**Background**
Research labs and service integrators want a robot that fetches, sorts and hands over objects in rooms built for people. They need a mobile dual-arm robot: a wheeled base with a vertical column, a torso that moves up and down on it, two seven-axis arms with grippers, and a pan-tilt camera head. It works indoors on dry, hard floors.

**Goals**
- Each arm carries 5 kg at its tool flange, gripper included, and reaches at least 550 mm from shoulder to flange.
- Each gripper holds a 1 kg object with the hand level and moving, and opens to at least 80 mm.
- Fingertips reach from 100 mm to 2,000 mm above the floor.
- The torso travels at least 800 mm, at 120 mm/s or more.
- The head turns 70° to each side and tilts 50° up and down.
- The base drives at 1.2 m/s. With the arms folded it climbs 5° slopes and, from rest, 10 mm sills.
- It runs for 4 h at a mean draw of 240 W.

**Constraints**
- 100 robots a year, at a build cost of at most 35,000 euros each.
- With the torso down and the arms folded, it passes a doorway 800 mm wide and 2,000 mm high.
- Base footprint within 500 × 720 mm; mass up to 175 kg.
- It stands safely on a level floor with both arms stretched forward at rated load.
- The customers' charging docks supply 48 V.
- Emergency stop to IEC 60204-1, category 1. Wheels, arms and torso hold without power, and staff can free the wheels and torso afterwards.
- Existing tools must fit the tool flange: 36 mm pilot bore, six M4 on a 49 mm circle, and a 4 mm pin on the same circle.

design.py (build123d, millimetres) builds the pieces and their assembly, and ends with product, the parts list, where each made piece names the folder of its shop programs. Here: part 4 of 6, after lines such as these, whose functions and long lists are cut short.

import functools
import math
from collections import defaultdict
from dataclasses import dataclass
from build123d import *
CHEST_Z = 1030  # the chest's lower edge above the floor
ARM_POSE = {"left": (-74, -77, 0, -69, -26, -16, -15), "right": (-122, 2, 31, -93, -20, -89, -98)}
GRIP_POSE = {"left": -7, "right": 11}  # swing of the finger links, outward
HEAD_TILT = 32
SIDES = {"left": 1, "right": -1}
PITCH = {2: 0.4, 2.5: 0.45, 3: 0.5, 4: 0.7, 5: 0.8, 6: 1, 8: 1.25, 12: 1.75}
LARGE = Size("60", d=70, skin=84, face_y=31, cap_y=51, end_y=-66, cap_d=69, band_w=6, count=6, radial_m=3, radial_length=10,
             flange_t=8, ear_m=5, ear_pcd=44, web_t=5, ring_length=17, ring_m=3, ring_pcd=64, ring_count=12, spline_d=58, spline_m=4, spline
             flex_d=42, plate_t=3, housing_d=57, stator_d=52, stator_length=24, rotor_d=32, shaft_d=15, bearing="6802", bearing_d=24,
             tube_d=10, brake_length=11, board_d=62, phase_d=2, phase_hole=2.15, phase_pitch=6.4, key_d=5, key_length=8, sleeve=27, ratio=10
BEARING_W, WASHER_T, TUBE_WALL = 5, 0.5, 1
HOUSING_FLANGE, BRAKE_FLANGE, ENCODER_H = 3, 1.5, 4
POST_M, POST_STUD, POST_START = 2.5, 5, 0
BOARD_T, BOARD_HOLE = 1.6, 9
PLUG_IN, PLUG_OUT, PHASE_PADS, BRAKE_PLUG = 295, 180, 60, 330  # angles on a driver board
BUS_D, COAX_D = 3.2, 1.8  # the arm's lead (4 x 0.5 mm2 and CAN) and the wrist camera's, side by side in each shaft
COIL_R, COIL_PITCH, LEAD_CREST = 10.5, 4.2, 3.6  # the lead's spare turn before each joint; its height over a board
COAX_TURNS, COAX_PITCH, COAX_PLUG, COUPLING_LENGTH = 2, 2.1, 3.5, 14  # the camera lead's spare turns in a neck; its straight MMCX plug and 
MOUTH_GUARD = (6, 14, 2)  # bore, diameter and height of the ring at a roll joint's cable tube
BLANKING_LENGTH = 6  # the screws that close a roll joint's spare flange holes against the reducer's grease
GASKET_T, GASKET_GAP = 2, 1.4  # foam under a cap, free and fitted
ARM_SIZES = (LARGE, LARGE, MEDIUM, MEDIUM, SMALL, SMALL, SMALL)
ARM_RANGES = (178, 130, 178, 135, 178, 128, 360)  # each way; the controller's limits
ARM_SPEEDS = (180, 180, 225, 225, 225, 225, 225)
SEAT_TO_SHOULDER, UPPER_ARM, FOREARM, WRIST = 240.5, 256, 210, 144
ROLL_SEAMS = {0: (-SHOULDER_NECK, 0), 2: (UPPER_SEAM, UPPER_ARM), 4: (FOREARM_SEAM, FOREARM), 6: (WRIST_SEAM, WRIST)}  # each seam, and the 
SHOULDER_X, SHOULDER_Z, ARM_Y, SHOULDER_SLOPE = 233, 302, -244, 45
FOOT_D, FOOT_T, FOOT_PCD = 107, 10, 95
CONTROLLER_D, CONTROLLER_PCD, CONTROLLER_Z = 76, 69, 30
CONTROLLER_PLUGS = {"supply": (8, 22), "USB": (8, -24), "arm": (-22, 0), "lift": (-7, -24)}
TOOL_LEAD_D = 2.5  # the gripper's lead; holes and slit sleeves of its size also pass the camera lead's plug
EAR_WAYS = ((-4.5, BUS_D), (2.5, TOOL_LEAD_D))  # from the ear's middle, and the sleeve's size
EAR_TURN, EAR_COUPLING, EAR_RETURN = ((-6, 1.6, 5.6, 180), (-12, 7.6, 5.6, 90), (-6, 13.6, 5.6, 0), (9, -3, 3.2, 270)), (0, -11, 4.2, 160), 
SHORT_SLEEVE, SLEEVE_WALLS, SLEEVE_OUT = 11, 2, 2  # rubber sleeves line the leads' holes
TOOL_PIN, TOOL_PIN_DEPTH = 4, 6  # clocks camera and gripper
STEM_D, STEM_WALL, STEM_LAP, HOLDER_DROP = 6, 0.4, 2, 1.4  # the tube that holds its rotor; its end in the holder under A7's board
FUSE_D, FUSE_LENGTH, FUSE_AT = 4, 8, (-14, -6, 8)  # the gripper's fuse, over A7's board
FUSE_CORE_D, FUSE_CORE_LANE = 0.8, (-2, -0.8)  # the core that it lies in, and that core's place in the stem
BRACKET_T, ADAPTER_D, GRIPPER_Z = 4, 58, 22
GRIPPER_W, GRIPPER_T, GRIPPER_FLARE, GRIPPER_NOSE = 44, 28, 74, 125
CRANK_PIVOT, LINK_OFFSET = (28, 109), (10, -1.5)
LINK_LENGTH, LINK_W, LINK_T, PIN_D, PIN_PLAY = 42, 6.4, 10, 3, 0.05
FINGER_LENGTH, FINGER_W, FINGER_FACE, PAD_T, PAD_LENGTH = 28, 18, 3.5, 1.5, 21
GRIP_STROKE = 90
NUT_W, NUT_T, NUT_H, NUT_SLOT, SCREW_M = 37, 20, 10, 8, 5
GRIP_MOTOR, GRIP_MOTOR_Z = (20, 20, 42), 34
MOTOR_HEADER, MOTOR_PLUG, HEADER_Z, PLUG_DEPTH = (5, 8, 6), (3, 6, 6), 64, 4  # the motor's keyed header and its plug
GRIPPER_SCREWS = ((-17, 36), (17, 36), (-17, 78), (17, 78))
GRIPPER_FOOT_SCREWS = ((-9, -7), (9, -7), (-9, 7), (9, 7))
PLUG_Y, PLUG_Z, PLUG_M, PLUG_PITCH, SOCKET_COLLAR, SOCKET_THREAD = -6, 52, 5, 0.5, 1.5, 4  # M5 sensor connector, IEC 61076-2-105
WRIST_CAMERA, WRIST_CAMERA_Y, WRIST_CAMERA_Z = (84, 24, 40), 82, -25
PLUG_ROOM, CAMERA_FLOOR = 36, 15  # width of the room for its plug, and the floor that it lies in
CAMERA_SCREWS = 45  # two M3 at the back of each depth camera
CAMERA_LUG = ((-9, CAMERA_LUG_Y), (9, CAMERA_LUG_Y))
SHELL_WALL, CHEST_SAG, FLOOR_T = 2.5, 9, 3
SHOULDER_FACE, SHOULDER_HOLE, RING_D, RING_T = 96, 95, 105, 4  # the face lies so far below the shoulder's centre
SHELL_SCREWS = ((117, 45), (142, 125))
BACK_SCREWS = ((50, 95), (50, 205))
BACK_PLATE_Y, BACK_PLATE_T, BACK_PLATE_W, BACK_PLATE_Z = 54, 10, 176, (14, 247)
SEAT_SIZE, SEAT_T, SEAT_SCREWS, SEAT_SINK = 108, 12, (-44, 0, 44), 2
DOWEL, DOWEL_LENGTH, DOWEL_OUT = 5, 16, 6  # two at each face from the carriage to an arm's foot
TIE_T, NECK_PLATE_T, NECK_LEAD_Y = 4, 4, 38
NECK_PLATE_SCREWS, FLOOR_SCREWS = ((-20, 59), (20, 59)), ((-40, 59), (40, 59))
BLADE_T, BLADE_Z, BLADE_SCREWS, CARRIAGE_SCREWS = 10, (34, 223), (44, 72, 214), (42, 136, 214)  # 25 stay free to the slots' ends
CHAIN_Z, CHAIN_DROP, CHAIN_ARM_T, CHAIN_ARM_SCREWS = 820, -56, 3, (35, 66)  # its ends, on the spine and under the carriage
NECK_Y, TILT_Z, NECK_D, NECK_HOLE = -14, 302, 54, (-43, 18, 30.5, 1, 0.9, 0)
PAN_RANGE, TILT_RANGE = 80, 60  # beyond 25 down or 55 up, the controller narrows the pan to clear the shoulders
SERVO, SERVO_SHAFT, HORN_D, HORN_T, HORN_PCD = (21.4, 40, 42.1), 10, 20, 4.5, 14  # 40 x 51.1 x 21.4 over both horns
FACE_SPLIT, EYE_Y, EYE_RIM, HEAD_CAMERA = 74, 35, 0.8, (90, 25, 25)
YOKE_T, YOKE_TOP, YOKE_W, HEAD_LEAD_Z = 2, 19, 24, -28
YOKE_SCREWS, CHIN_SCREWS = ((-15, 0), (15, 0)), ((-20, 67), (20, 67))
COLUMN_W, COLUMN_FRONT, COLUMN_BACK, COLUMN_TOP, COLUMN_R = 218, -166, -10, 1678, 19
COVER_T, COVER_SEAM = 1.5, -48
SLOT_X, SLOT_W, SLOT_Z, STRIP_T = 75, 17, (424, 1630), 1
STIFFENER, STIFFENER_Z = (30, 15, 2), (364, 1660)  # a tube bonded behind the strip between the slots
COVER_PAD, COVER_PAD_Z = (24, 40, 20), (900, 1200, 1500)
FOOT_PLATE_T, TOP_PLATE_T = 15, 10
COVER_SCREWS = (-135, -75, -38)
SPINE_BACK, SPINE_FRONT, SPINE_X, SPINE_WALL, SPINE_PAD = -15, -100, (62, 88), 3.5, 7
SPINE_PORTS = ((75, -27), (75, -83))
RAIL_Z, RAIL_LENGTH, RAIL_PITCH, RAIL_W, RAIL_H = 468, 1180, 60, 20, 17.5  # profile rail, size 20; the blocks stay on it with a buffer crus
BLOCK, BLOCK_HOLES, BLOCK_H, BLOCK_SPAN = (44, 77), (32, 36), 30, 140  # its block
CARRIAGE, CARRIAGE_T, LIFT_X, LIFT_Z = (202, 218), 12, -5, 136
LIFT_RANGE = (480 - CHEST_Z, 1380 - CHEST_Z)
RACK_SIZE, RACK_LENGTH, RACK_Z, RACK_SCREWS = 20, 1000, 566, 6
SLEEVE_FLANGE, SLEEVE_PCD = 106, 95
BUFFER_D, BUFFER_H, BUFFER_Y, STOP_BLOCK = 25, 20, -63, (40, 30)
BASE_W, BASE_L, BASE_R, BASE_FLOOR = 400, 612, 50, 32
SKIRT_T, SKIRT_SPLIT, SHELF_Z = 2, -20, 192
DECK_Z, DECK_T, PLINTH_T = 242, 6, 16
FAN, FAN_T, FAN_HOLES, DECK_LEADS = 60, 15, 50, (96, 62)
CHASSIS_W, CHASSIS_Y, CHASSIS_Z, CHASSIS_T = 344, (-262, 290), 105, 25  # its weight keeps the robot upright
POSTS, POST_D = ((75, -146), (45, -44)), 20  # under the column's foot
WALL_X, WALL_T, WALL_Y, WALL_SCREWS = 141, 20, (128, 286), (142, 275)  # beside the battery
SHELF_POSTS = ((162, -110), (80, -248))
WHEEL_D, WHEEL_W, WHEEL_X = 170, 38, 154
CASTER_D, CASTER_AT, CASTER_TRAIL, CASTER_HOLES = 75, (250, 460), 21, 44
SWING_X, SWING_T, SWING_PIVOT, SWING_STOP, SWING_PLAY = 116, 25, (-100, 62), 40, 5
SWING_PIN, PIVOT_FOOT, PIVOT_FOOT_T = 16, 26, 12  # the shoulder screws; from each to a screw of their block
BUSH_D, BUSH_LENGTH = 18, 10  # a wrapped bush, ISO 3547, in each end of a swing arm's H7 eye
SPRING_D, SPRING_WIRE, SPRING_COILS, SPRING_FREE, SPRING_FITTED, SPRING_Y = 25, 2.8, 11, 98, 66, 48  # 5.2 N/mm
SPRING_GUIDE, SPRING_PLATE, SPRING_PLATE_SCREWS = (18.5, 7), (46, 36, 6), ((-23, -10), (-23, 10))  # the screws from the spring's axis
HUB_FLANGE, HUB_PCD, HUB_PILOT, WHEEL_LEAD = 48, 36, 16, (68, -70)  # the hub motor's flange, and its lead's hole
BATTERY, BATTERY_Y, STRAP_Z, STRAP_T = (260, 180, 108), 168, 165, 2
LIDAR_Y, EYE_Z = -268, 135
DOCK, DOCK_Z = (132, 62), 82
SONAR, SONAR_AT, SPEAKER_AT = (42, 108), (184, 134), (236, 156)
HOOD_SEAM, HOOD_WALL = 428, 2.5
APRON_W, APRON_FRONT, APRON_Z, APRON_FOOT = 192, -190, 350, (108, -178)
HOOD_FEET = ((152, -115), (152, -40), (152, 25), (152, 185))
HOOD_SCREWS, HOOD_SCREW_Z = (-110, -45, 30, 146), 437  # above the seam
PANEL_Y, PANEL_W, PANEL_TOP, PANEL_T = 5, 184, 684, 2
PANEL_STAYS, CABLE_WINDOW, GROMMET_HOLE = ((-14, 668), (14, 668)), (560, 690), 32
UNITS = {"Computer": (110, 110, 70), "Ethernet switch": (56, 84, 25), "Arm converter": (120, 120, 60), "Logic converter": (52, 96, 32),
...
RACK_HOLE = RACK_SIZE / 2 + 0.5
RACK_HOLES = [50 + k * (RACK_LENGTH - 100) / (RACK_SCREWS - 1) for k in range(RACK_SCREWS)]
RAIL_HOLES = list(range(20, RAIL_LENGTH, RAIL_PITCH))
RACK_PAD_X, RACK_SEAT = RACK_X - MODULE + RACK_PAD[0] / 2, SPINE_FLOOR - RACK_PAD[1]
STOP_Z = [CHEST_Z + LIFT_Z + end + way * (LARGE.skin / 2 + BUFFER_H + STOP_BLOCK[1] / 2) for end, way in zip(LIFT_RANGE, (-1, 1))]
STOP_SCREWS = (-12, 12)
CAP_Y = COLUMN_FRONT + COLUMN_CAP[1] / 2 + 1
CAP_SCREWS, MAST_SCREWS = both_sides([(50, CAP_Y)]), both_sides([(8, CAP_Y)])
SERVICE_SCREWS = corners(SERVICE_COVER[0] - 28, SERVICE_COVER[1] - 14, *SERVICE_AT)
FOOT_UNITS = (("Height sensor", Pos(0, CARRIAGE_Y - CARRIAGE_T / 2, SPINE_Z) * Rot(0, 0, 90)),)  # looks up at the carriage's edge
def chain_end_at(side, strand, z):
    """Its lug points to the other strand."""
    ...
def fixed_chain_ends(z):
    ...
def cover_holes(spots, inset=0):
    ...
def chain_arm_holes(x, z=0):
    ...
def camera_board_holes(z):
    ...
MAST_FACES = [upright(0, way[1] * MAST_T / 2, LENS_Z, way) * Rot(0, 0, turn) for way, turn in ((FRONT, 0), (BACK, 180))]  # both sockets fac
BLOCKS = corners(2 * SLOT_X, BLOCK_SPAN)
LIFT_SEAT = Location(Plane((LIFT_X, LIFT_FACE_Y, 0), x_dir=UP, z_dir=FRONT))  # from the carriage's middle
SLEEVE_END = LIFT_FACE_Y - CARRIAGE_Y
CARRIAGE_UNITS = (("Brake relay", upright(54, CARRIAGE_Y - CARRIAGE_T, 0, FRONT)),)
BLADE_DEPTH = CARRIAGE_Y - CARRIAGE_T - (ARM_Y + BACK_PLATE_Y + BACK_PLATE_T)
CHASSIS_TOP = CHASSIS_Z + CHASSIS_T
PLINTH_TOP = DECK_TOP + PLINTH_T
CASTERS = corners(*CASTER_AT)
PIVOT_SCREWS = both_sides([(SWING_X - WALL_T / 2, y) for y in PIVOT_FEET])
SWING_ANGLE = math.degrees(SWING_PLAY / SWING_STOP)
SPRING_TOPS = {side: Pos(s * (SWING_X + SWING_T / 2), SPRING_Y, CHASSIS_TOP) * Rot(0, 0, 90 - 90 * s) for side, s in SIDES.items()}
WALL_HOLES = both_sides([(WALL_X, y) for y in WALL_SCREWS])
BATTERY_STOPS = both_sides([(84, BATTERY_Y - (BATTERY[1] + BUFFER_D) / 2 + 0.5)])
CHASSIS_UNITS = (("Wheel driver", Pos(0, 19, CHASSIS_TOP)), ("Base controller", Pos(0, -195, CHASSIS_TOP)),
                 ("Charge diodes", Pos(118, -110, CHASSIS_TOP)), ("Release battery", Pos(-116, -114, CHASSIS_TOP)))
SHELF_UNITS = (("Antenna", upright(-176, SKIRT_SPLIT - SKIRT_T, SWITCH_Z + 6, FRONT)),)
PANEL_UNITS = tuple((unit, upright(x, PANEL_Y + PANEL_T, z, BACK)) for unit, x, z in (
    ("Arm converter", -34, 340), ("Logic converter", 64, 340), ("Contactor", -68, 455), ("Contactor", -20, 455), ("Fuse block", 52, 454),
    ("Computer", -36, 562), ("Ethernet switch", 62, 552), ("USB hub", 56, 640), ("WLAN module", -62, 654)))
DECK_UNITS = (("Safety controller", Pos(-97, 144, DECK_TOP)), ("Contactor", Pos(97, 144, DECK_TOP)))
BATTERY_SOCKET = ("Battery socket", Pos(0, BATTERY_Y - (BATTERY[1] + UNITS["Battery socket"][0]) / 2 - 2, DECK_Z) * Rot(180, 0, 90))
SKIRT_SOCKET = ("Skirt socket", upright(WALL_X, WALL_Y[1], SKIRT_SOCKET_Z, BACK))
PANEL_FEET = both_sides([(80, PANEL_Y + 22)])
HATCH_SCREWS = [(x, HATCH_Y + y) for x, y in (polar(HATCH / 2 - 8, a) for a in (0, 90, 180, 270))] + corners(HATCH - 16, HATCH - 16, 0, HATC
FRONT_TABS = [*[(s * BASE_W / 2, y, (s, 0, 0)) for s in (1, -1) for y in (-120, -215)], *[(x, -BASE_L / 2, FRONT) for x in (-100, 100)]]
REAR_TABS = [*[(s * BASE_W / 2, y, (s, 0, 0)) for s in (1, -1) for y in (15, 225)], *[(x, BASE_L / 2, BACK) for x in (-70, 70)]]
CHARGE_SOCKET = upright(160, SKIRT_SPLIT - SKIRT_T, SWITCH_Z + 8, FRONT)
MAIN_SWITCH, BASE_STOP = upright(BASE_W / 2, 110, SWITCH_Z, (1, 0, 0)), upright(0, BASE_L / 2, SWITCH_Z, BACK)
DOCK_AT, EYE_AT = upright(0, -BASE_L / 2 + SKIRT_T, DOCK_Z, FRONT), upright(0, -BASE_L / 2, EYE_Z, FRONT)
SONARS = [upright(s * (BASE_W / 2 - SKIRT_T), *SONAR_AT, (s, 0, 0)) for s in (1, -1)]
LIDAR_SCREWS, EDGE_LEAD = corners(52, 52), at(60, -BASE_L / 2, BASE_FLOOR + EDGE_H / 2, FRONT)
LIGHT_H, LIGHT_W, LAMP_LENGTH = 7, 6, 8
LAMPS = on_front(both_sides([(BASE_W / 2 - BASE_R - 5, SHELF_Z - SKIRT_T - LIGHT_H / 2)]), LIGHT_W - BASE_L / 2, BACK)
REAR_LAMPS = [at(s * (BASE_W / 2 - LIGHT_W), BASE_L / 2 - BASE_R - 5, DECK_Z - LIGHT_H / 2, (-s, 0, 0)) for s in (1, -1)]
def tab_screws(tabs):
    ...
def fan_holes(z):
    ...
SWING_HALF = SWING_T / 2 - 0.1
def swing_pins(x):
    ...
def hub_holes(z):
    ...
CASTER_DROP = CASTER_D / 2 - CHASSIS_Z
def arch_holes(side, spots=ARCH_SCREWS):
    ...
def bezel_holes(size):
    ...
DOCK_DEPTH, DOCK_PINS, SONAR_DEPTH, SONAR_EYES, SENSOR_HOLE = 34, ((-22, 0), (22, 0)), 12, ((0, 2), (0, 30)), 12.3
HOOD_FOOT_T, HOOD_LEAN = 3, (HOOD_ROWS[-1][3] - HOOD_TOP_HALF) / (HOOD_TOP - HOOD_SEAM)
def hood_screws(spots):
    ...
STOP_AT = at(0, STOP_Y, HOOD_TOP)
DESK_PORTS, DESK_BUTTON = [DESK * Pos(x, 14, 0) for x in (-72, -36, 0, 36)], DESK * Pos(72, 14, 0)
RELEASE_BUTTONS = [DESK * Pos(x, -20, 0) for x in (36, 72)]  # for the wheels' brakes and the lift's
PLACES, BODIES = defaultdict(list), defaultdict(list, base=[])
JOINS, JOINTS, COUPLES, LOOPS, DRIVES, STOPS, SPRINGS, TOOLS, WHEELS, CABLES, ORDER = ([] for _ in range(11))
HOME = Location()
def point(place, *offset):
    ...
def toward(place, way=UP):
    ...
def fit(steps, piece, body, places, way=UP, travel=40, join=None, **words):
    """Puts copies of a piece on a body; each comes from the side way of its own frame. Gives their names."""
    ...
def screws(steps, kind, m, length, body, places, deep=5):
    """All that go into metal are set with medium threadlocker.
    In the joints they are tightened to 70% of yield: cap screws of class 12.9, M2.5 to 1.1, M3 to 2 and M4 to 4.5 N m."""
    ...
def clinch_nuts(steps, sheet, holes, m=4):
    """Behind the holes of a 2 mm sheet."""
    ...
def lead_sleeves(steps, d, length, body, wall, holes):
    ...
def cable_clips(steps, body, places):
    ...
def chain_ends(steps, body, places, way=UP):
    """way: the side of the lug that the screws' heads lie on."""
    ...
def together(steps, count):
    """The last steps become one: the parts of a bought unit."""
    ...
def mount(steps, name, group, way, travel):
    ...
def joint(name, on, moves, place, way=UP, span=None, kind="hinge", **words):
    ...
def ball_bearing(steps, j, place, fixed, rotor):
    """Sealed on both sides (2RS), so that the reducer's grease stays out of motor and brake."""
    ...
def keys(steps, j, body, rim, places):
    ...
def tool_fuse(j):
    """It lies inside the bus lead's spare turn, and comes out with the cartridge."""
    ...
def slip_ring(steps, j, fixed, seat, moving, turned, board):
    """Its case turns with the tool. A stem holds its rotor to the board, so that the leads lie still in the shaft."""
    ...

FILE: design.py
def cartridge(name, j, fixed, seat, moving, turned):
    """The steps that build one joint on the bench, and its stator and rotor."""
    steps, rotor_steps, flange_steps, rotor = [], [], [], name + " rotor"
    z = lambda station: seat * Pos(0, 0, station)
    housing = fit(steps, f"Motor housing {j.name}", fixed, z(j.housing_z))
    fit(steps, f"Wave washer {j.bearing}", fixed, z(j.rear_bearing_z + BEARING_W), DOWN, 50)
    _, rear = ball_bearing(steps, j, z(j.rear_bearing_z), fixed, rotor)
    stator = fit(steps, f"Stator {j.name}", fixed, z(j.stator_z), DOWN, join=(housing, "glue"))
    shaft = fit(rotor_steps, f"Rotor shaft {j.name}", rotor, z(j.wave_z), join=(rear, "press"))
    magnets = fit(rotor_steps, f"Rotor {j.name}", rotor, z(j.stator_z + 1.5), travel=60, join=(shaft, "glue"))
    JOINS.append([ball_bearing(rotor_steps, j, z(j.front_bearing_z), fixed, rotor)[1], shaft, "press"])
    mount(steps, rotor, rotor_steps, toward(seat, DOWN), 70)
    fit(steps, f"Bearing plate {j.name}", fixed, z(j.plate_z), DOWN)
    fit(steps, f"Flexspline {j.name}", fixed, z(j.brim_z), DOWN)
    ring = fit(steps, f"Roller ring {j.name}", fixed, z(j.seam_z))
    spline = fit(steps, f"Circular spline {j.name}", moving, turned * Pos(0, 0, j.flange_t))
    wave = fit(steps, f"Wave generator {j.name}", rotor, z(j.wave_z), join=(shaft, "press"))
    together(steps, 4)
    screws(steps, "Cap", j.ring_m, 16 if j.ring_m == 3 else 12, fixed, within(seat, ring_holes(j, j.housing_z + HOUSING_FLANGE)))
    fit(steps, f"Lip seal {j.name}", fixed, z(j.seam_z), DOWN, 10, join=(ring, "press"))
    fit(steps, f"Brake {j.name}", fixed, z(j.brake_z))
    fit(steps, f"Brake disc {j.name}", rotor, z(j.brake_z), join=(shaft, "press"))
    together(steps, 2)
    fit(steps, f"Board post {j.post_length:g}", fixed, within(seat, post_holes(j, j.brake_z + BRAKE_FLANGE)), travel=25)
    fit(steps, f"Motor encoder ring {j.shaft_d}", rotor, z(j.encoder_z), join=(shaft, "glue"))
    flange = fit(flange_steps, f"Output flange {j.name}", moving, turned)
    tube = fit(flange_steps, f"Cable tube {j.name}", moving, turned, travel=15, join=(flange, "press"))
    mount(steps, name + " flange", flange_steps, toward(seat, DOWN), 90)
    screws(steps, "Cap", j.spline_m, 12 if j.spline_m == 4 else 10, moving, within(turned, spline_holes(j, j.spline_m + 0.5, DOWN)))
    fit(steps, f"Output encoder ring {j.tube_d}", moving, z(j.encoder_z + ENCODER_H - 1.5), travel=15, join=(tube, "glue"))
    board = fit(steps, f"Driver board {j.name}", fixed, z(j.board_z), travel=15)
    if name.endswith("A7"):
        slip_ring(steps, j, fixed, seat, moving, turned, board)
    elif name != "lift":
        fit(steps, "Lead grip", fixed, z(j.board_z), travel=8, join=(board, "glue"))
    screws(steps, "Button", POST_M, 6, fixed, within(seat, post_holes(j, j.board_z + BOARD_T)))
    keys(steps, j, fixed, ring, within(seat, key_row(j, j.shoulder_z)))
    if name != "lift":
        keys(steps, j, moving, flange, within(turned, key_row(j, (j.flange_t - j.key_length) / 2)))
    if name.endswith(("A1", "A3", "A5")):
        screws(steps, "Button", j.ear_m, BLANKING_LENGTH, moving, within(turned, ear_holes(j, 0)))  # their threadlocker seals them
        fit(steps, "Mouth guard", moving, into(turned), travel=8, join=(flange, "glue"))
    return steps, [stator, magnets], [wave, spline]


def arm_frames(side):
    """The shoulder, then each link at its joint."""
    frames = [CHEST * shoulder(SIDES[side]) * Rot(0, 0, 180)]
    for k, (length, angle) in enumerate(zip((0, 0, UPPER_ARM, 0, FOREARM, 0, WRIST), ARM_POSE[side])):
        frames.append(frames[-1] * Pos(0, 0, length) * (Rot(0, angle, 0) if k % 2 else Rot(0, 0, angle)))
    return frames


def joint_seats(side):
    """For each joint, where its cartridge lies in the link before it and in the link after it."""
    frames = arm_frames(side)
    return [(frames[k] * bend_seat(j), frames[k + 1] * bend_seat(j)) if k % 2 else
            (frames[k] * roll_seat(j, ROLL_SEAMS[k][0]), frames[k + 1] * roll_seat(j, ROLL_SEAMS[k][0] - ROLL_SEAMS[k][1])) for k, j in enumerate(ARM_SIZES)]


def banded_row(steps, j, body, link, seat, side):
    screws(steps, "Sunk", j.radial_m, j.radial_length, body, screw_row(j, seat, side))
    fit(steps, f"Band {j.name}", body, seat * Pos(0, 0, j.seam_z + side * j.row), in_place="opened")


def finger_swing(gap):
    return math.degrees(math.asin((gap / 2 + FINGER_FACE + PAD_T - CRANK_PIVOT[0]) / LINK_LENGTH))


def gripper(side, tool):
    steps, hand, swing, name = [], f"{side} link 7", GRIP_POSE[side], f"{side} grip"
    flat = tool * Rot(90, 0, 0)
    halves, ends = (flat, flat * Rot(0, 180, 0)), (finger_swing(GRIP_STROKE), finger_swing(0))
    travel = [crank_tip(end)[1] - crank_tip(swing)[1] for end in ends]
    motor_at, nut_at = tool * Pos(0, 0, GRIP_MOTOR_Z + GRIP_MOTOR[2]), tool * Pos(0, 0, CRANK_PIVOT[1] + crank_tip(swing)[1])
    inlet, drive = tool * Pos(GRIPPER_W / 2, PLUG_Y, PLUG_Z) * Rot(0, 90, 0), []
    fit(steps, "Gripper cover", hand, halves[1])
    fit(steps, "Gripper socket", hand, inlet)
    motor = fit(drive, "Gripper motor", hand, motor_at)
    screw = fit(drive, "Gripper screw", name, motor_at * Pos(0, 0, -10))
    together(drive, 2)
    nut = fit(drive, "Gripper nut", name + " nut", nut_at)
    joint(name, hand, name, motor_at, span=[-360 * t / PITCH[SCREW_M] for t in travel])
    joint(name + " nut", hand, name + " nut", nut_at, span=travel[::-1], kind="slide")
    COUPLES.append({"follows": name + " nut", "drive": name, "ratio": -PITCH[SCREW_M] / 360, "between": [nut, screw]})
    DRIVES.append({"joint": name, "by": [motor, screw], "rated": 0.1, "peak": 0.25, "speed": 9000, "brake": False})
    for n, half in enumerate(halves, 1):
        crank, link, finger = (f"{side} {part} {n}" for part in ("crank", "finger link", "finger"))
        pivot = half * Pos(*CRANK_PIVOT)
        lever, pin_at = [], pivot * Pos(*crank_tip(swing))
        arm = fit(lever, "Finger crank", crank, pivot * Rot(0, 0, -swing))
        fit(lever, f"Pin 3x{FINGER_W}", crank, pin_at * Pos(0, 0, -FINGER_W / 2), join=(arm, "press"))
        mount(drive, crank, lever, toward(half, (1, 0, 0)), 30)
        knuckle = pivot * Pos(*polar(LINK_LENGTH, 90 - swing))
        joint(crank, hand, crank, pivot)
        joint(link, hand, link, pivot * Pos(*LINK_OFFSET))
        joint(finger, crank, finger, knuckle)
        LOOPS.append({"between": [name + " nut", crank], "type": "slot", "at": point(pin_at), "axis": toward(half), "along": toward(half, (1, 0, 0))})
        LOOPS.append({"between": [link, finger], "at": point(knuckle, *LINK_OFFSET, 0), "axis": toward(half)})
    mount(steps, name + " drive", drive, toward(halves[1]), 30)
    way_out = [[length * v for v in toward(tool, way)] for way, length in ((DOWN, PLUG_DEPTH + 1), (BACK, 20))]
    fit(steps, "Motor plug", hand, tool * HEADER_AT, join=(motor, "press"), path=way_out)
    body = fit(steps, "Gripper body", hand, flat, DOWN)
    screws(steps, "Cap", 3, 16, hand, within(halves[1], on_face(GRIPPER_SCREWS, 4 - GRIPPER_T / 2, DOWN)))
    for n, half in enumerate(halves, 1):
        pivot, finger = half * Pos(*CRANK_PIVOT), f"{side} finger {n}"
        knuckle = pivot * Pos(*polar(LINK_LENGTH, 90 - swing))
        fit(steps, "Finger link", f"{side} finger link {n}", pivot * Pos(*LINK_OFFSET) * Rot(0, 0, -swing), BACK)
        tip = fit(steps, "Finger", finger, knuckle, BACK)
        fit(steps, f"Pin 3x{FINGER_W}", finger, [knuckle * Pos(x, y, -FINGER_W / 2) for x, y in ((0, 0), LINK_OFFSET)], join=(tip, "press"))
        fit(steps, "Finger pad", finger, knuckle * Pos(-FINGER_FACE, FINGER_LENGTH - PAD_LENGTH / 2) * Rot(0, -90, 0), travel=8, join=(tip, "glue"))
    fit(steps, f"Pin 3x{GRIPPER_T}", hand, [flat * Pos(x, y, -GRIPPER_T / 2) for x, y in gripper_pivots()], join=(body, "press"))
    fit(steps, "Gripper plug", hand, inlet)
    fit(steps, "Gripper adapter", hand, tool, DOWN)
    screws(steps, "Cap", 3, 12, hand, within(tool, on_face(GRIPPER_FOOT_SCREWS, GRIPPER_Z - 5, DOWN)))
    return steps


LINK_NAMES = ("Shoulder link", "Upper arm link", "Elbow link", "Forearm link", "Wrist link", "Hand link", "Tool flange")


def controller_at(side):
    return CHEST * seat_frame(SIDES[side]) * Pos(0, 0, CONTROLLER_Z) * Rot(0, 180, 0)


def arm(side):
    steps, frames, foot = [], arm_frames(side), CHEST * seat_frame(SIDES[side])
    base = foot * Rot(0, 0, 180)
    link = fit(steps, "Arm base", "chest", base)
    fit(steps, "Arm controller", "chest", controller_at(side))
    screws(steps, "Button", 3, 6, "chest", within(base, bolt_circle(CONTROLLER_PCD, 3, CONTROLLER_Z - BOARD_T, DOWN)))
    for k, (j, (seat, turned)) in enumerate(zip(ARM_SIZES, joint_seats(side))):
        name, fixed, moving = f"{side} A{k + 1}", f"{side} link {k}" if k else "chest", f"{side} link {k + 1}"
        frame, axis, angle = frames[k + 1], BACK if k % 2 else UP, ARM_POSE[side][k]
        bench, motor, gear = cartridge(name, j, fixed, seat, moving, turned * ear_clock(j) if k % 2 else turned)
        if k % 2:
            fit(steps, "Coax coupling", fixed, seat * neck_coupling(k), in_place="threaded")
        mount(steps, name, bench, toward(seat, DOWN), j.board_z + 15)
        banded_row(steps, j, fixed, link, seat, 1)
        if not k:
            fit(steps, "Shoulder ring", fixed, frames[0] * Pos(0, 0, -SHOULDER_FACE))
        link = fit(steps, LINK_NAMES[k], moving, frame, axis, 90 if k % 2 else 20)
        if k % 2:
            screws(steps, "Button", j.ear_m, 12 if j.ear_m == 5 else 10, moving, within(turned, ear_holes(j, -j.web_t)))
            fit(steps, "Ear grommet", moving, turned * at(0, 0, 0, DOWN), travel=20, join=(link, "glue"))
            for x, d in EAR_WAYS:
                lead_sleeves(steps, d, j.sleeve, moving, link, frame * lead_way(j, x) * Pos(0, 0, SLEEVE_OUT))
            fit(steps, "Coax coupling", moving, frame * in_ear(j, *EAR_COUPLING), (1, 0, 0), 20)
            fit(steps, f"Cap gasket {j.name}", moving, turned * at(0, 0, ear_top(j) + GASKET_GAP, DOWN), travel=15, join=(link, "glue"))
            fit(steps, f"Cap {j.name}", moving, turned * Pos(0, 0, ear_top(j)) * Rot(180, 0, 0), travel=15, join=(link, "snap"))
        else:
            banded_row(steps, j, moving, link, turned, -1)
        joint(name, fixed, moving, seat, DOWN, (-ARM_RANGES[k] - angle, ARM_RANGES[k] - angle))
        joint(name + " rotor", fixed, name + " rotor", seat * Pos(0, 0, j.stator_z), DOWN)
        COUPLES.append({"follows": name + " rotor", "drive": name, "ratio": j.ratio + 1, "between": gear, "unit": True})
        DRIVES.append({"joint": name, "by": motor, "rated": j.torque, "peak": 2 * j.torque, "speed": ARM_SPEEDS[k], "brake": True})
    tool, hand, eye = frames[7], f"{side} link 7", []
    lead_sleeves(steps, 2.5, SHORT_SLEEVE, hand, link, within(tool, TOOL_LEADS))
    lead_sleeves(eye, 2.5, SHORT_SLEEVE, hand, fit(eye, "Camera housing", hand, tool), tool * CAMERA_LEAD)
    fit(eye, "Wrist camera", hand, tool * Pos(0, WRIST_CAMERA_Y, WRIST_CAMERA_Z + CAMERA_FLOOR), travel=45)
    fit(eye, "Camera lid", hand, tool, DOWN, 20)
    screws(eye, "Button", 3, 20, hand, within(tool, camera_screws()))
    bracket = fit(eye, "Camera bracket", hand, tool)
    fit(eye, "Pin 4x16", hand, within(tool, tool_pin(-TOOL_PIN_DEPTH)), travel=15, join=(bracket, "press"))
    screws(eye, "Button", 3, 10, hand, within(tool, on_face(CAMERA_LUG, BRACKET_T)))
    mount(steps, f"{side} camera", eye, toward(tool), 40)
    mount(steps, f"{side} gripper", gripper(side, tool), toward(tool), 40)
    screws(steps, "Cap", 4, 20, hand, within(tool, tool_holes(GRIPPER_Z - 9)))
    plate = fit(steps, "Arm seat", "chest", foot, DOWN)
    fit(steps, "Pin 5x16", "chest", sunk(within(foot, FOOT_DOWELS), DOWEL_LENGTH - DOWEL_OUT), DOWN, 22, join=(plate, "press"))
    screws(steps, "Cap", 5, 16, "chest", within(foot, bolt_circle(FOOT_PCD, 6, 5.5 - SEAT_T, DOWN)))
    TOOLS.append({"on": link, "at": point(tool), "payload_kg": 5})  # the arm's rating at its flange, gripper included; the wrist bears 1.4 kg at the pads
    return steps


def units(steps, body, frame, boxes):
    for unit, place in boxes:
        fit(steps, unit, body, frame * place, travel=80)
        screws(steps, "Button", 4, 6, body, within(frame * place, ear_places(unit)))


def servo(steps, name, fixed, moving, place, turn, way, span):
    case = fit(steps, "Servo case", fixed, place, way)
    horn = fit(steps, "Servo horn", moving, place * Rot(0, 0, turn))
    together(steps, 2)
    joint(name, fixed, moving, place, span=(-span - turn, span - turn))
    DRIVES.append({"joint": name, "by": [case, horn], "rated": 2, "peak": 2, "speed": 18, "brake": False})


def pan_and_tilt():
    steps = []
    plate, neck = CHEST * Pos(0, 0, BACK_PLATE_Z[1]), CHEST * Pos(0, NECK_Y, NECK_Z)
    fit(steps, "Neck plate", "chest", plate)
    servo(steps, "pan", "chest", "neck", plate * Pos(0, NECK_Y, -SERVO[2] / 2), 0, DOWN, PAN_RANGE)
    screws(steps, "Sunk", 2.5, 8, "chest", within(plate, on_face(PAN_SCREWS, NECK_PLATE_T)))
    fit(steps, "Neck", "neck", neck)
    screws(steps, "Cap", 2.5, 8, "neck", within(neck, bolt_circle(HORN_PCD, 4, 4)))
    servo(steps, "tilt", "neck", "head", neck * TILT_SERVO, HEAD_TILT, FRONT, TILT_RANGE)
    screws(steps, "Cap", 2.5, 8, "neck", sunk(within(neck * TILT_SERVO, servo_case_holes()), -NECK_WALL))
    return steps


def camera_head():
    head, face = [], []
    fit(face, "Head face", "head", HEAD_AT)
    fit(face, "Depth camera", "head", HEAD_AT * Pos(0, EYE_Y, EYE_BACK))
    screws(face, "Button", 3, 8, "head", within(HEAD_AT, on_face(both_sides([(CAMERA_SCREWS / 2, EYE_Y)]), EYE_BACK - 3, DOWN)))
    fit(head, "Head dome", "head", HEAD_AT)
    mount(head, "face", face, toward(HEAD_AT), 30)
    screws(head, "Tapping", 2.9, 8, "head", within(HEAD_AT, on_front(CHIN_SCREWS, CHIN_SEAT)))
    fit(head, "Head yoke", "head", HEAD_AT, FRONT)
    screws(head, "Tapping", 2.9, 9.5, "head", within(HEAD_AT, on_front(YOKE_SCREWS, YOKE_TOP - YOKE_T)))
    mount(ORDER, "head", head, toward(HEAD_AT, BACK), 60)
    screws(ORDER, "Button", 2.5, 6, "head", within(HEAD_AT, yoke_holes()), 90)


def chest():
    steps, on = [], lambda places: within(CHEST, places)
    plate = fit(steps, "Back plate", "chest", CHEST)
    pins = seat_dowels() + chest_dowels(BACK_PLATE_Y + BACK_PLATE_T, BACK)
    fit(steps, "Pin 5x16", "chest", sunk(on(pins), DOWEL_LENGTH - DOWEL_OUT), travel=14, join=(plate, "press"))
    units(steps, "chest", CHEST, BACK_PLATE_UNITS)
    cable_clips(steps, "chest", on(CHEST_CLIPS))
    mount(steps, "neck", pan_and_tilt(), UP, 70)
    screws(steps, "Button", 4, 12, "chest", on(on_face(NECK_PLATE_SCREWS, BACK_PLATE_Z[1] + NECK_PLATE_T)))
    for side, s in SIDES.items():
        mount(steps, f"{side} arm", arm(side), FRONT, 250)
        screws(steps, "Button", 6, 20, "chest", sunk(within(CHEST * seat_frame(s), seat_edge_holes(BACK)), SEAT_SINK - BACK_PLATE_T))
    fit(steps, "Chest tie", "chest", CHEST, FRONT)
    screws(steps, "Button", 5, 12, "chest", on(tie_holes()))
    units(steps, "chest", CHEST, TIE_UNITS)
    fit(steps, "Chest back", "chest", CHEST, BACK, 90)
    screws(steps, "Button", 4, 12, "chest", on(on_front(both_sides(BACK_SCREWS), BACK_PLATE_Y + BACK_PLATE_T + 3, BACK)))
    mount(ORDER, "chest", steps, FRONT, 200)
    screws(ORDER, "Cap", 5, 20, "chest", on(on_front(both_sides([(SLOT_X, z) for z in BLADE_SCREWS]), BACK_PLATE_Y)), 120)
    front = []
    fit(front, "Insert", "chest", on(on_front(both_sides(SHELL_SCREWS), 0, BACK)), travel=8, join=(fit(front, "Chest front", "chest", CHEST), "press"))  # melted in
    mount(ORDER, "chest front", front, FRONT, 100)
    screws(ORDER, "Button", 3, 8, "chest", on(on_front(both_sides(SHELL_SCREWS), 3, BACK)))
    fit(ORDER, "Chest floor", "chest", CHEST, DOWN)
    screws(ORDER, "Button", 4, 12, "chest", on(on_face(FLOOR_SCREWS, BACK_PLATE_Z[0] - 4, DOWN)), 25)
    camera_head()

def column():
    steps, slide, top = [], [], []
    spine, middle, deck = Pos(0, 0, SPINE_Z), Pos(0, 0, CHEST_Z + LIFT_Z), Pos(0, 0, DECK_TOP)
    seat, j, front = middle * LIFT_SEAT, LARGE, CARRIAGE_Y - CARRIAGE_T
    profile = fit(steps, "Spine", "base", spine)
    for x in (SLOT_X, -SLOT_X):
        fit(steps, "Rail", "base", Pos(x, SPINE_FRONT, RAIL_Z), FRONT)
        screws(steps, "Cap", 5, 16, "base", on_front([(x, RAIL_Z + z) for z in RAIL_HOLES], SPINE_FRONT - RAIL_H + 8.5))
    rack = fit(steps, "Rack", "base", Pos(RACK_X, RACK_SEAT, RACK_Z), FRONT, 140)
    screws(steps, "Button", 5, 16, "base", on_front([(RACK_X + RACK_HOLE, RACK_Z + z) for z in RACK_HOLES], SPINE_BACK, BACK))
    chain_ends(steps, "base", fixed_chain_ends(CHAIN_Z))
    fit(steps, "Cover pad", "base", [upright(s * SPINE_X[1], COVER_SEAM, z, (s, 0, 0)) for s in (1, -1) for z in COVER_PAD_Z], join=(profile, "glue"))
    buffers = []
    for z, way in zip(STOP_Z, (UP, DOWN)):
        fit(steps, "Stop block", "base", Pos(LIFT_X, SPINE_FLOOR, z) * Rot(0, 90 - 90 * way[2], 0), FRONT, 140)
        screws(steps, "Sunk", 5, 16, "base", on_front([(LIFT_X + x, z) for x in STOP_SCREWS], SPINE_BACK, BACK))
        buffers.append(fit(steps, "Buffer", "base", at(LIFT_X, BUFFER_Y, z + way[2] * STOP_BLOCK[1] / 2, way)))
    for x, z in BLOCKS:
        fit(steps, "Rail block", "chest", middle * Pos(x, SPINE_FRONT, z), travel=600)
    sleeve = fit(slide, "Lift sleeve", "chest", seat)
    bench, motor, gear = cartridge("lift", j, "chest", seat, "pinion", seat)
    mount(slide, "lift cartridge", bench, BACK, 110)
    screws(slide, "Sunk", j.radial_m, j.radial_length + 2, "chest", within(seat, radial_row(j.skin, j.count, j.seam_z + j.row)))
    pinion = fit(slide, "Pinion", "pinion", seat, DOWN)
    screws(slide, "Cap", j.ear_m, 12, "pinion", within(seat, ear_holes(j, -j.web_t)))
    carriage = fit(slide, "Carriage", "chest", middle, FRONT)
    fit(slide, "Pin 5x16", "chest", sunk(blade_dowels(front, CHEST_Z), DOWEL_LENGTH - DOWEL_OUT), travel=14, join=(carriage, "press"))
    screws(slide, "Cap", 5, 16, "chest", within(seat, bolt_circle(SLEEVE_PCD, 6, SLEEVE_END + CARRIAGE_T - 5.5)))
    units(slide, "chest", middle, CARRIAGE_UNITS)
    fit(slide, "Blade", "chest", [Pos(x, front - BLADE_DEPTH, CHEST_Z) for x in (SLOT_X, -SLOT_X)], FRONT)
    screws(slide, "Cap", 6, 16, "chest", on_front(both_sides([(SLOT_X, CHEST_Z + z) for z in CARRIAGE_SCREWS]), CARRIAGE_Y - 6.5, BACK))
    for s in (1, -1):
        edge = s * CARRIAGE[0] / 2
        fit(slide, "Chain arm", "chest", Pos(edge + s * CHAIN_ARM_T / 2, 0, CHEST_Z), (s, 0, 0))
        screws(slide, "Button", 4, 10, "chest", chain_arm_holes(edge + s * CHAIN_ARM_T, CHEST_Z))
        chain_ends(slide, "chest", [chain_end_at(s, 1, CHEST_Z + CHAIN_DROP)], DOWN)
    mount(steps, "carriage", slide, FRONT, 140)
    screws(steps, "Cap", 5, 12, "chest", within(middle, on_front([p for x, z in BLOCKS for p in corners(*BLOCK_HOLES, x, z)], front + 5.5)))
    joint("lift", "base", "chest", middle * Pos(0, CARRIAGE_Y), span=LIFT_RANGE, kind="slide")
    joint("pinion", "chest", "pinion", seat, DOWN)
    joint("lift rotor", "chest", "lift rotor", seat * Pos(0, 0, j.stator_z), DOWN)
    COUPLES.append({"follows": "pinion", "drive": "lift", "ratio": math.degrees(1 / PITCH_R), "between": [pinion, rack]})
    COUPLES.append({"follows": "lift rotor", "drive": "pinion", "ratio": j.ratio + 1, "between": gear, "unit": True})
    # Its driver holds the current to 150 N over or under the weight that it carries.
    DRIVES.append({"joint": "lift", "by": motor, "rated": 1000 * j.torque / PITCH_R, "peak": 2000 * j.torque / PITCH_R, "speed": 150, "brake": True})
    STOPS.extend({"joint": "lift", "at": end, "between": [sleeve, buffer]} for end, buffer in zip(LIFT_RANGE, buffers))
    fit(steps, "Column foot", "base", deck, DOWN)
    screws(steps, "Cap", 8, 25, "base", on_face(both_sides(SPINE_PORTS), DECK_TOP + 8.5, DOWN))
    mount(ORDER, "column", steps, UP, 50)
    screws(ORDER, "Cap", 8, 30, "base", on_face(both_sides(POSTS), SPINE_Z))
    units(ORDER, "base", HOME, FOOT_UNITS)
    cover = []
    panel = fit(cover, "Column front", "base", deck)
    fit(cover, "Slot strip", "base", [upright(x, COLUMN_FRONT + COVER_T, sum(SLOT_Z) / 2, BACK) for x in (SLOT_X, -SLOT_X)], travel=130, join=(panel, "glue"))
    fit(cover, "Stiffener", "base", Pos(0, COLUMN_FRONT + COVER_T + STIFFENER[1] / 2, STIFFENER_Z[0]), BACK, 130, join=(panel, "glue"))
    mount(ORDER, "column front", cover, FRONT, 140)
    fit(ORDER, "Column back", "base", deck, BACK, 60)
    screws(ORDER, "Button", 4, 8, "base", within(deck, cover_holes(COVER_SCREWS)))
    fit(ORDER, "Service cover", "base", HOME, BACK)
    screws(ORDER, "Sunk", 4, 10, "base", on_front(SERVICE_SCREWS, COLUMN_BACK, BACK))
    roof = Pos(0, CAP_Y, COLUMN_TOP)
    fit(top, "Top plate", "base", Pos(0, 0, COLUMN_TOP - TOP_PLATE_T))
    fit(top, "Camera mast", "base", roof)
    screws(top, "Cap", 3, 10, "base", on_face(MAST_SCREWS, COLUMN_TOP - 3, DOWN))
    for face in within(roof, MAST_FACES):
        fit(top, "Board camera", "base", face)
        screws(top, "Button", 2.5, 6, "base", within(face, camera_board_holes(BOARD_T)))
    fit(top, "Column cap", "base", roof, travel=60)
    screws(top, "Tapping", 2.9, 9.5, "base", on_face(CAP_SCREWS, COLUMN_TOP - 3, DOWN))
    mount(ORDER, "column top", top, UP, 30)
    screws(ORDER, "Button", 8, 20, "base", on_face(both_sides(SPINE_PORTS), COLUMN_TOP - 5))


def panel_part(steps, piece, place, wall, thread=22):
    name = fit(steps, piece, "base", place, travel=60)
    fit(steps, f"Ring nut M{thread}", "base", place * at(0, 0, -wall, DOWN), travel=35)
    return name


def running_gear(steps):
    for side, s in SIDES.items():
        group, out, swing, wheel = [], (s, 0, 0), f"{side} swing arm", f"{side} wheel"
        hub = upright(s * WHEEL_X, 0, WHEEL_D / 2, out)
        pins = [at(s * (SWING_X + SWING_T), *tuple(p.position)[1:], out) for p in swing_pins(0)]
        lever = fit(group, "Swing arm", swing, Pos(s * (SWING_X + SWING_T / 2)))
        eye = pins[0] * Pos(0, 0, -SWING_T / 2)
        fit(group, "Pivot bush", swing, sunk([eye, into(eye)], BUSH_LENGTH - SWING_HALF), travel=15, join=(lever, "press"))
        fit(group, "Pivot block", "base", Pos(s * (SWING_X - WALL_T / 2)), (-s, 0, 0))
        _, stop = fit(group, "Shoulder screw", "base", pins, travel=50)
        stator = fit(group, "Hub stator", swing, hub, travel=50)
        tyre = fit(group, "Hub wheel", wheel, hub)
        together(group, 2)
        screws(group, "Cap", 6, 35, swing, within(hub, hub_holes(SWING_X + 0.1 - WHEEL_X)))
        top, lid = SPRING_TOPS[side], []
        foot = top * Pos(0, 0, -SPRING_FITTED)
        fit(lid, "Spring plate", "base", top)
        for bench, body, place in ((group, swing, foot), (lid, "base", into(top))):
            fit(bench, "Spring guide", body, place, travel=60)
            screws(bench, "Button", 4, 12, body, sunk([place], -SPRING_GUIDE[1]))
        mount(steps, swing, group, DOWN, 120)
        screws(steps, "Cap", 8, 25, "base", on_face([p for p in PIVOT_SCREWS if p[0] * s > 0], CHASSIS_Z - PIVOT_FOOT_T, DOWN))
        spring = fit(steps, "Wheel spring", "base", foot, travel=80)
        mount(steps, f"{side} spring plate", lid, UP, 30)
        screws(steps, "Cap", 6, 16, "base", within(top, on_face(SPRING_PLATE_SCREWS, SPRING_PLATE[2])))
        SPRINGS.append({"copy": spring, "from": ["base", point(top)], "to": [swing, point(foot)]})
        joint(swing, "base", swing, pins[0], (0, 0, s), (-SWING_ANGLE, SWING_ANGLE), holds_by="load")  # a level floor keeps it in the middle
        joint(wheel, swing, wheel, hub, (0, 0, s))
        STOPS.extend({"joint": swing, "at": round(end, 3), "between": [lever, stop]} for end in (-SWING_ANGLE, SWING_ANGLE))
        DRIVES.append({"joint": wheel, "by": [stator, tyre], "rated": 10, "peak": 25, "speed": 1010, "brake": True})
        WHEELS.append([wheel, tyre])
    for n, (x, y) in enumerate(CASTERS, 1):
        plate, fork, wheel = Pos(x, y, CHASSIS_Z), f"caster {n}", f"caster wheel {n}"
        axle = plate * at(0, CASTER_TRAIL, CASTER_DROP, (1, 0, 0))
        fit(steps, "Caster plate", "base", plate, DOWN, 100)
        fit(steps, "Caster fork", fork, plate)
        WHEELS.append([wheel, fit(steps, "Caster wheel", wheel, axle)])
        together(steps, 3)
        for u, v in corners(CASTER_HOLES, CASTER_HOLES):
            fit(steps, "Hex screw M6x12", "base", plate * at(u, v, -5, DOWN), path=[[0, 0, -14], [2 * u, 0, 0], [0, 0, -90]])
        joint(fork, "base", fork, plate * Pos(0, 0, -12))
        joint(wheel, fork, wheel, axle)


def front_skirt():
    steps, dock = [], []
    front = fit(steps, "Front skirt", "base", HOME)
    clinch_nuts(steps, front, on_face(tab_screws(FRONT_TABS), SHELF_Z - SKIRT_T))
    fit(dock, "Dock bezel", "base", DOCK_AT)
    for x, y in DOCK_PINS:
        panel_part(dock, "Charging contact", DOCK_AT * Pos(x, y, -DOCK_DEPTH), SHELL_WALL, 12)
    fit(dock, "Depth camera", "base", EYE_AT * Pos(0, 0, -HEAD_CAMERA[2]))
    screws(dock, "Button", 3, 8, "base", within(EYE_AT, on_face(both_sides([(CAMERA_SCREWS / 2, 0)]), -HEAD_CAMERA[2] - 3, DOWN)))
    mount(steps, "dock", dock, BACK, 60)
    screws(steps, "Tapping", 2.9, 9.5, "base", sunk(within(DOCK_AT, bezel_holes(DOCK)), -SKIRT_T))
    lead_sleeves(steps, 2.5, SHORT_SLEEVE, "base", front, EDGE_LEAD)
    fit(steps, "Contact edge", "base", Pos(0, 0, BASE_FLOOR), FRONT, 80, join=(front, "glue"))
    for s, lamp in zip((1, -1), LAMPS):
        guide = fit(steps, "Corner light", "base", Pos(s * BASE_W / 2, -BASE_L / 2, SHELF_Z - SKIRT_T - LIGHT_H) * Rot(0, 0, 45 * s - 45), join=(front, "glue"))
        fit(steps, "Corner lamp", "base", lamp, join=(guide, "glue"))
    return steps


def rear_skirt():
    steps = []
    rear = fit(steps, "Rear skirt", "base", HOME)
    clinch_nuts(steps, rear, on_face(tab_screws(REAR_TABS), DECK_Z))
    fit(steps, "Skirt plug", "base", SKIRT_SOCKET[1], DOWN, join=(rear, "glue"))
    fit(steps, "Wheel arch", "base", [HOME, Rot(0, 0, 180)], (1, 0, 0))
    screws(steps, "Tapping", 2.9, 9.5, "base", arch_holes(1) + arch_holes(-1))
    for place in SONARS:
        fit(steps, "Sonar bezel", "base", place, DOWN)
        screws(steps, "Tapping", 2.9, 9.5, "base", sunk(within(place, bezel_holes(SONAR)), -SKIRT_T))
        for x, y in SONAR_EYES:
            panel_part(steps, "Ultrasonic sensor", place * Pos(x, y, -SONAR_DEPTH), SHELL_WALL, 12)
    panel_part(steps, "Main switch", MAIN_SWITCH, SKIRT_T)
    panel_part(steps, "Stop button", BASE_STOP, SKIRT_T)
    for s, lamp in zip((1, -1), REAR_LAMPS):
        guide = fit(steps, "Corner light", "base", Pos(s * BASE_W / 2, BASE_L / 2, DECK_Z - LIGHT_H) * Rot(0, 0, 135 - 45 * s), join=(rear, "glue"))
        fit(steps, "Corner lamp", "base", lamp, join=(guide, "glue"))
    return steps


def shelf():
    steps, lidar = [], Pos(0, LIDAR_Y, SHELF_Z)
    sheet = fit(steps, "Shelf", "base", HOME)
    clinch_nuts(steps, sheet, within(lidar, on_face(LIDAR_SCREWS, 0)), 3)
    clinch_nuts(steps, sheet, unit_holes(SHELF_UNITS))
    fit(steps, "Lidar", "base", lidar)
    screws(steps, "Button", 3, 8, "base", within(lidar, on_face(LIDAR_SCREWS, 3)))
    panel_part(steps, "Charge socket", CHARGE_SOCKET, SKIRT_T)
    units(steps, "base", HOME, SHELF_UNITS)
    return steps


def base():
    lid, deck = [], Pos(0, 0, DECK_TOP)
    chassis = fit(ORDER, "Chassis", "base", HOME)
    lead_sleeves(ORDER, 5, CHASSIS_T, "base", chassis, on_face(both_sides([WHEEL_LEAD]), CHASSIS_TOP))
    fit(ORDER, "Deck post", "base", on_face(both_sides(POSTS), CHASSIS_TOP))
    fit(ORDER, "Side wall", "base", [Pos(WALL_X), Pos(-WALL_X)])
    screws(ORDER, "Cap", 8, 35, "base", on_face(both_sides(POSTS) + WALL_HOLES, CHASSIS_Z, DOWN))
    running_gear(ORDER)
    units(ORDER, "base", HOME, [*CHASSIS_UNITS, SKIRT_SOCKET])
    fit(ORDER, "Buffer", "base", on_face(BATTERY_STOPS, CHASSIS_TOP))
    fit(ORDER, "Shelf post", "base", on_face(both_sides(SHELF_POSTS), CHASSIS_TOP))
    mount(ORDER, "shelf", shelf(), UP, 70)
    screws(ORDER, "Button", 4, 8, "base", on_face(both_sides(SHELF_POSTS), SHELF_Z))
    mount(ORDER, "front skirt", front_skirt(), FRONT, 260)
    screws(ORDER, "Button", 4, 6, "base", on_face(tab_screws(FRONT_TABS), SHELF_Z))
    fit(lid, "Deck", "base", HOME)
    units(lid, "base", HOME, [BATTERY_SOCKET])
    mount(ORDER, "deck", lid, UP, 50)
    screws(ORDER, "Button", 8, 16, "base", on_face(WALL_HOLES, DECK_TOP))
    fit(ORDER, "Grommet", "base", on_face(both_sides([DECK_LEADS]), DECK_Z))
    fit(ORDER, "Battery", "base", Pos(0, BATTERY_Y, CHASSIS_TOP), BACK, 240, join=(chassis, "rests"))  # it is also clamped between strap and stops
    fit(ORDER, "Battery strap", "base", HOME, BACK, 60)
    screws(ORDER, "Button", 5, 8, "base", on_front(both_sides([(WALL_X, STRAP_Z)]), WALL_Y[1] + STRAP_T, BACK))
    mount(ORDER, "rear skirt", rear_skirt(), BACK, 410)
    screws(ORDER, "Sunk", 4, 10, "base", on_face(tab_screws(REAR_TABS), DECK_TOP))
    hatch = []
    clinch_nuts(hatch, fit(hatch, "Hatch", "base", deck), fan_holes(DECK_TOP + PANEL_T))
    fit(hatch, "Fan", "base", deck * Pos(0, 0, PANEL_T))
    screws(hatch, "Cap", 4, 20, "base", fan_holes(DECK_TOP + PANEL_T + FAN_T))
    mount(ORDER, "hatch", hatch, UP, 40)
    screws(ORDER, "Button", 4, 6, "base", on_face(HATCH_SCREWS, DECK_TOP + PANEL_T))


def hood():
    box, top, deck = [], [], Pos(0, 0, DECK_TOP)
    fit(ORDER, "Panel post", "base", on_front(PANEL_STAYS, SPINE_BACK, BACK))
    clinch_nuts(box, fit(box, "Control panel", "base", HOME), unit_holes(PANEL_UNITS))
    mount(ORDER, "control panel", box, UP, 40)
    screws(ORDER, "Button", 4, 8, "base", on_face(PANEL_FEET, DECK_TOP + PANEL_T) + on_front(PANEL_STAYS, PANEL_Y + PANEL_T, BACK))
    units(ORDER, "base", HOME, PANEL_UNITS + DECK_UNITS)
    fit(ORDER, "Front plinth", "base", deck, FRONT, 170)
    fit(ORDER, "Rear plinth", "base", deck, path=[[0, 0, 8], [0, 240, 0]])
    fit(ORDER, "Hood apron", "base", HOME, FRONT, 170)
    flanks = hood_screws(HOOD_SCREWS[:2])
    for piece, holes, way in (("Left flank", flanks[:2], (1, 0, 0)), ("Right flank", flanks[2:], (-1, 0, 0)), ("Hood skirt", hood_screws(HOOD_SCREWS[2:]), BACK)):
        shell = []
        fit(shell, "Insert", "base", sunk(holes, HOOD_WALL), travel=8, join=(fit(shell, piece, "base", HOME), "press"))  # melted in
        mount(ORDER, piece.lower(), shell, way, 120)
    screws(ORDER, "Cap", 4, 25, "base", on_face(both_sides((*HOOD_FEET, APRON_FOOT)), PLINTH_TOP + HOOD_FOOT_T))
    fit(top, "Hood top", "base", HOME)
    panel_part(top, "Stop button", STOP_AT, HOOD_WALL)
    panel_part(top, "Start button", DESK_BUTTON, HOOD_WALL)
    for place in RELEASE_BUTTONS:
        panel_part(top, "Release button", place, HOOD_WALL)
    for piece, place in zip(("Ethernet port", "HDMI port", "USB port", "USB port"), DESK_PORTS):
        panel_part(top, piece, place, HOOD_WALL)
    ORDER.extend([{"group": "hood top", "steps": top}, {"put": ["@hood top"], "path": [[0, 0, 20], [0, 330, 0]]}])
    fit(ORDER, "Left cheek", "base", HOME)
    fit(ORDER, "Right cheek", "base", HOME)
    screws(ORDER, "Button", 3, 6, "base", hood_screws(HOOD_SCREWS))


CHEST = Pos(0, ARM_Y, CHEST_Z)
HEAD_AT = CHEST * Pos(0, NECK_Y, TILT_Z) * Rot(90 + HEAD_TILT, 0, 0)


def copies(piece, shape):
    return [place * shape for place in PLACES[piece]]


def made(name, material, finish, **words):
    return {name: {"folder": name.lower().replace(" ", "_"), "material": material, "finish": finish, **words}}


def bought(name, what, material, finish, grams, threads=(), **words):
    return {name: {"bought": what, "material": material, "finish": finish, "grams": grams, "threads": list(threads), **words}}


def thread(places, m, depth, male=False, start=0, pitch=None):
    return [{"male": male, "d": m, "pitch": pitch or PITCH[m], "from": point(p, 0, 0, -start), "to": point(p, 0, 0, -depth)} for p in places]


# ================================================================ cables
def cable(d, *runs, finish="black rubber"):
    """Each run is a body, a frame and stops in it: places, which the cable passes along their z, or bare points."""
    stops = [(body, frame * (s if isinstance(s, Location) else Pos(*s)), isinstance(s, Location)) for body, frame, *run in runs for s in run]
    spots, through = [place.position for _, place, _ in stops], []
    for k, (body, place, aimed) in enumerate(stops):
        way = toward(place) if aimed else toward(HOME, tuple((spots[k] - spots[k - 1]).normalized() + (spots[k + 1] - spots[k]).normalized()))
        through.append([body, point(place), way])
    CABLES.append({"d": d, "finish": finish, "through": through})


def port(box, face, along=0):
    """A socket on the Left, Right, Top, Bottom or Front of a bought box."""
    (width, length, height), place = UNITS[box[0]], box[1]
    x, y = {"L": (-1, 0), "R": (1, 0), "T": (0, 1), "B": (0, -1), "F": (0, 0)}[face]
    return place * (at(x * width / 2 + abs(y) * along, y * length / 2 + abs(x) * along, 0.6 * height, (x, y, 0)) if x or y else at(along, 0, height))


def tail(piece, copy=1, x=0):
    """The terminals behind a panel part."""
    return PLACES[piece][copy - 1] * at(x, 0, -PANEL_PARTS[piece][1], DOWN)


def over_board(r, angle, top, d):
    """A plug that faces the board's middle, as its lead leaves it."""
    return into(outward(r, angle, top + d / 2))


def through_board(top, d, aside):
    """From over a board, in a bend of three diameters, down through its hole."""
    bend, shift, crest = 3.2 * d, d - 2, top + LEAD_CREST
    return at(shift - bend, aside, crest, (1, 0, 0)), at(shift, aside, crest - bend, DOWN)


def from_plug(r, top, d):
    """The lead that leaves a board by its hole."""
    crest, down = through_board(top, d, COAX_D / 2)
    run, rise = r + 2 + crest.position.X, LEAD_CREST - d / 2
    return at(-r - 2, COAX_D / 2, top + d / 2, (run**2 - rise**2, 0, 2 * run * rise)), crest, down


def coil(frame, pitch, turns=1):
    """Turns about the frame's z, which end on its x. They take up twist, and let a joint be plugged in outside its link."""
    slope = -pitch / (2 * math.pi * COIL_R)
    return [frame * at(*polar(COIL_R, angle), pitch * angle / 360, (*polar(1, angle - 90), slope)) for angle in range(360 * turns, -1, -90)]


def neck_turn(k, aside):
    """The middle of a lead's spare turns in the neck under bend joint k, seen from that joint's seat."""
    seam, length = ROLL_SEAMS[k - 1]
    x = seam - length + ARM_SIZES[k - 1].seam_z + MOUTH_GUARD[2] + COIL_R + 2.5
    return Location(Plane((x, aside, ARM_SIZES[k].face_y + COIL_R), x_dir=DOWN, z_dir=BACK))


def throat(j, aside):
    """Where the leads pass from the neck into the barrel."""
    return Vector(-j.board_d / 2 - 16, aside, j.board_z - 11.6)


COAX_ASIDE = -BUS_D / 2 - COAX_TURNS * COAX_PITCH


def neck_coupling(k):
    """The camera lead's coupling hangs between its spare turns and the barrel."""
    start, end = (neck_turn(k, COAX_ASIDE) * Pos(*polar(COIL_R, -55))).position, throat(ARM_SIZES[k], COAX_ASIDE)
    return at(*(start + end) / 2, end - start) * Pos(0, 0, -COUPLING_LENGTH / 2)


def in_ear(j, along, across, height, heading):
    """A place under a cap, with z along the lead and x toward the cap."""
    u, v = polar(1, heading)
    return Location(Plane((across, j.face_y + j.web_t + height, along), x_dir=BACK, z_dir=(v, 0, u)))


def motor_leads(j, body, seat):
    rows = phase_row(j, j.phase_r, j.stator_z + j.stator_length), phase_row(j, j.phase_r, j.brake_z + BRAKE_FLANGE), phase_row(j, j.pad_r, j.board_z)
    for wire in zip(*rows):
        cable(j.phase_d, (body, seat, *wire))


def brake_lead(j):
    """From the coil to its plug under the board."""
    return outward(j.brake_d / 2, BRAKE_PLUG, j.encoder_z - 2.5), *(at(*polar(j.rim_r, BRAKE_PLUG), j.board_z - gap) for gap in (4.5, 0))


def through_ear(j, x):
    """From a bend joint's shaft, under the cap and down a sleeve into the neck."""
    return at(x / 2, j.face_y + j.web_t + 6.6, 10.5), *(into(lead_way(j, x) * Pos(0, 0, -depth)) for depth in (0, j.sleeve - SLEEVE_OUT))


def fused_core(j, body, seat):
    """The 24 V core of the gripper's lead: from A7's plug through the fuse, and down the stem beside the other cores."""
    (x, y, z), top, bend = FUSE_AT, j.board_z + BOARD_T, 4.5 * FUSE_CORE_D
    cable(FUSE_CORE_D, (body, seat, at(x, y + 1, top + z - 2 * bend, (-1, 0, 0)), at(x - bend, y, top + z - bend), tool_fuse(j)))
    cable(FUSE_CORE_D, (body, seat, tool_fuse(j) * Pos(0, 0, FUSE_LENGTH), *(at(*FUSE_CORE_LANE, height, DOWN) for height in (top, STEM_D))))

def arm_leads(side, *chest_end):
    """The bus lead goes from board to board, and the camera's beside it from coupling to coupling; the bus ends at A7's board, the camera's at the slip ring."""
    frames, seats, controller = arm_frames(side), joint_seats(side), controller_at(side)
    links, aside, far_end = ["chest", *(f"{side} link {k}" for k in range(1, 8))], -BUS_D / 2, Pos(0, 0, COUPLING_LENGTH)
    bus = [("chest", controller, *from_plug(-CONTROLLER_PLUGS["arm"][0], BOARD_T, BUS_D))]
    coax = [("chest", CHEST, *chest_end), ("chest", controller, at(0, aside, BOARD_T + LEAD_CREST, DOWN))]
    for k, (j, (seat, turned)) in enumerate(zip(ARM_SIZES, seats)):
        link, top, rim = links[k], j.board_z + BOARD_T, j.board_d / 2
        motor_leads(j, link, seat)
        cable(1.2, (link, seat, *brake_lead(j)))
        if k % 2:
            under, turn = j.board_z - 2.6, neck_turn(k, COIL_PITCH + COAX_D / 2)
            bus.append((link, seat, *coil(turn, -COIL_PITCH), turn * at(*polar(COIL_R, -55), 0, (*polar(1, -145), 0)), throat(j, COIL_PITCH), at(-j.rim_r, 0, under, (1, 0, 0))))
            cable(COAX_D, *coax, (link, seat, *coil(neck_turn(k, COAX_ASIDE), COAX_PITCH, COAX_TURNS), neck_coupling(k)))
            coax = [(link, seat, neck_coupling(k) * far_end, at(-rim - 5, -3, under - 2.2, (1, 0, 0.8)), at(-rim - 1.3, -3, j.board_z + 0.6, (0.25, 0, 1)),
                     at(5 - rim, -3, top + LEAD_CREST, (1, 0, 0)), *through_board(top, COAX_D, aside))]
        else:
            spare = coil(Pos(*polar(COIL_R, PLUG_IN - 90), top + LEAD_CREST + 2) * Rot(0, 0, PLUG_IN + 90), COIL_PITCH)
            lead_in = [] if k else [at(*polar(-COIL_R, PLUG_IN), spare[0].position.Z + COIL_R, DOWN)]
            bus.append((link, seat, *lead_in, *spare, into(over_board(j.plug_r + 2, PLUG_IN, top, BUS_D))))
            coax.append((link, seat, at(0, aside, top, DOWN)))
        cable(BUS_D, *bus)
        if k == len(seats) - 1:
            cable(TOOL_LEAD_D, (link, seat, *from_plug(j.plug_r, top, TOOL_LEAD_D), at(0, COAX_D / 2, STEM_D, DOWN)))
            fused_core(j, link, seat)
            cable(COAX_D, *coax, (link, seat, at(0, aside, STEM_D, DOWN)))
            break
        bus = [(link, seat, *from_plug(j.plug_r, top, BUS_D)), (links[k + 1], turned, at(0, COAX_D / 2, 0, DOWN))]
        coax.append((links[k + 1], turned, at(0, aside, 0, DOWN)))
        if k % 2:
            ear, coupling = (links[k + 1], frames[k + 1]), in_ear(j, *EAR_COUPLING)
            bus.append((*ear, *through_ear(j, EAR_WAYS[0][0])))
            cable(COAX_D, *coax, (*ear, at(-aside, j.face_y + j.web_t - 0.4, 0, BACK), *(in_ear(j, *stop) for stop in EAR_TURN), coupling))
            coax = [(*ear, coupling * far_end, *(in_ear(j, *stop) for stop in EAR_RETURN), *through_ear(j, EAR_WAYS[1][0])[1:])]
    hand, (camera, grip) = (links[7], frames[7]), slip_ring_sockets()
    cable(COAX_D, (*hand, camera, into(CAMERA_LEAD * Pos(0, 0, -SHORT_SLEEVE)), at(0, WRIST_CAMERA_Y, WRIST_CAMERA_Z + CAMERA_FLOOR, (0, 1, 1))))
    cable(TOOL_LEAD_D, (*hand, grip, TOOL_LEADS[1], (44, PLUG_Y, 8), (43, 20, 38), at(GRIPPER_W / 2 + 19, 5, PLUG_Z, FRONT)))
    cable(1.6, (*hand, at(GRIPPER_W / 2 - SOCKET_THREAD, PLUG_Y, PLUG_Z, (-1, 0, 0)), *(HEADER_AT * Pos(0, 0, z) for z in (-6.5, PLUG_DEPTH - MOTOR_PLUG[2]))))
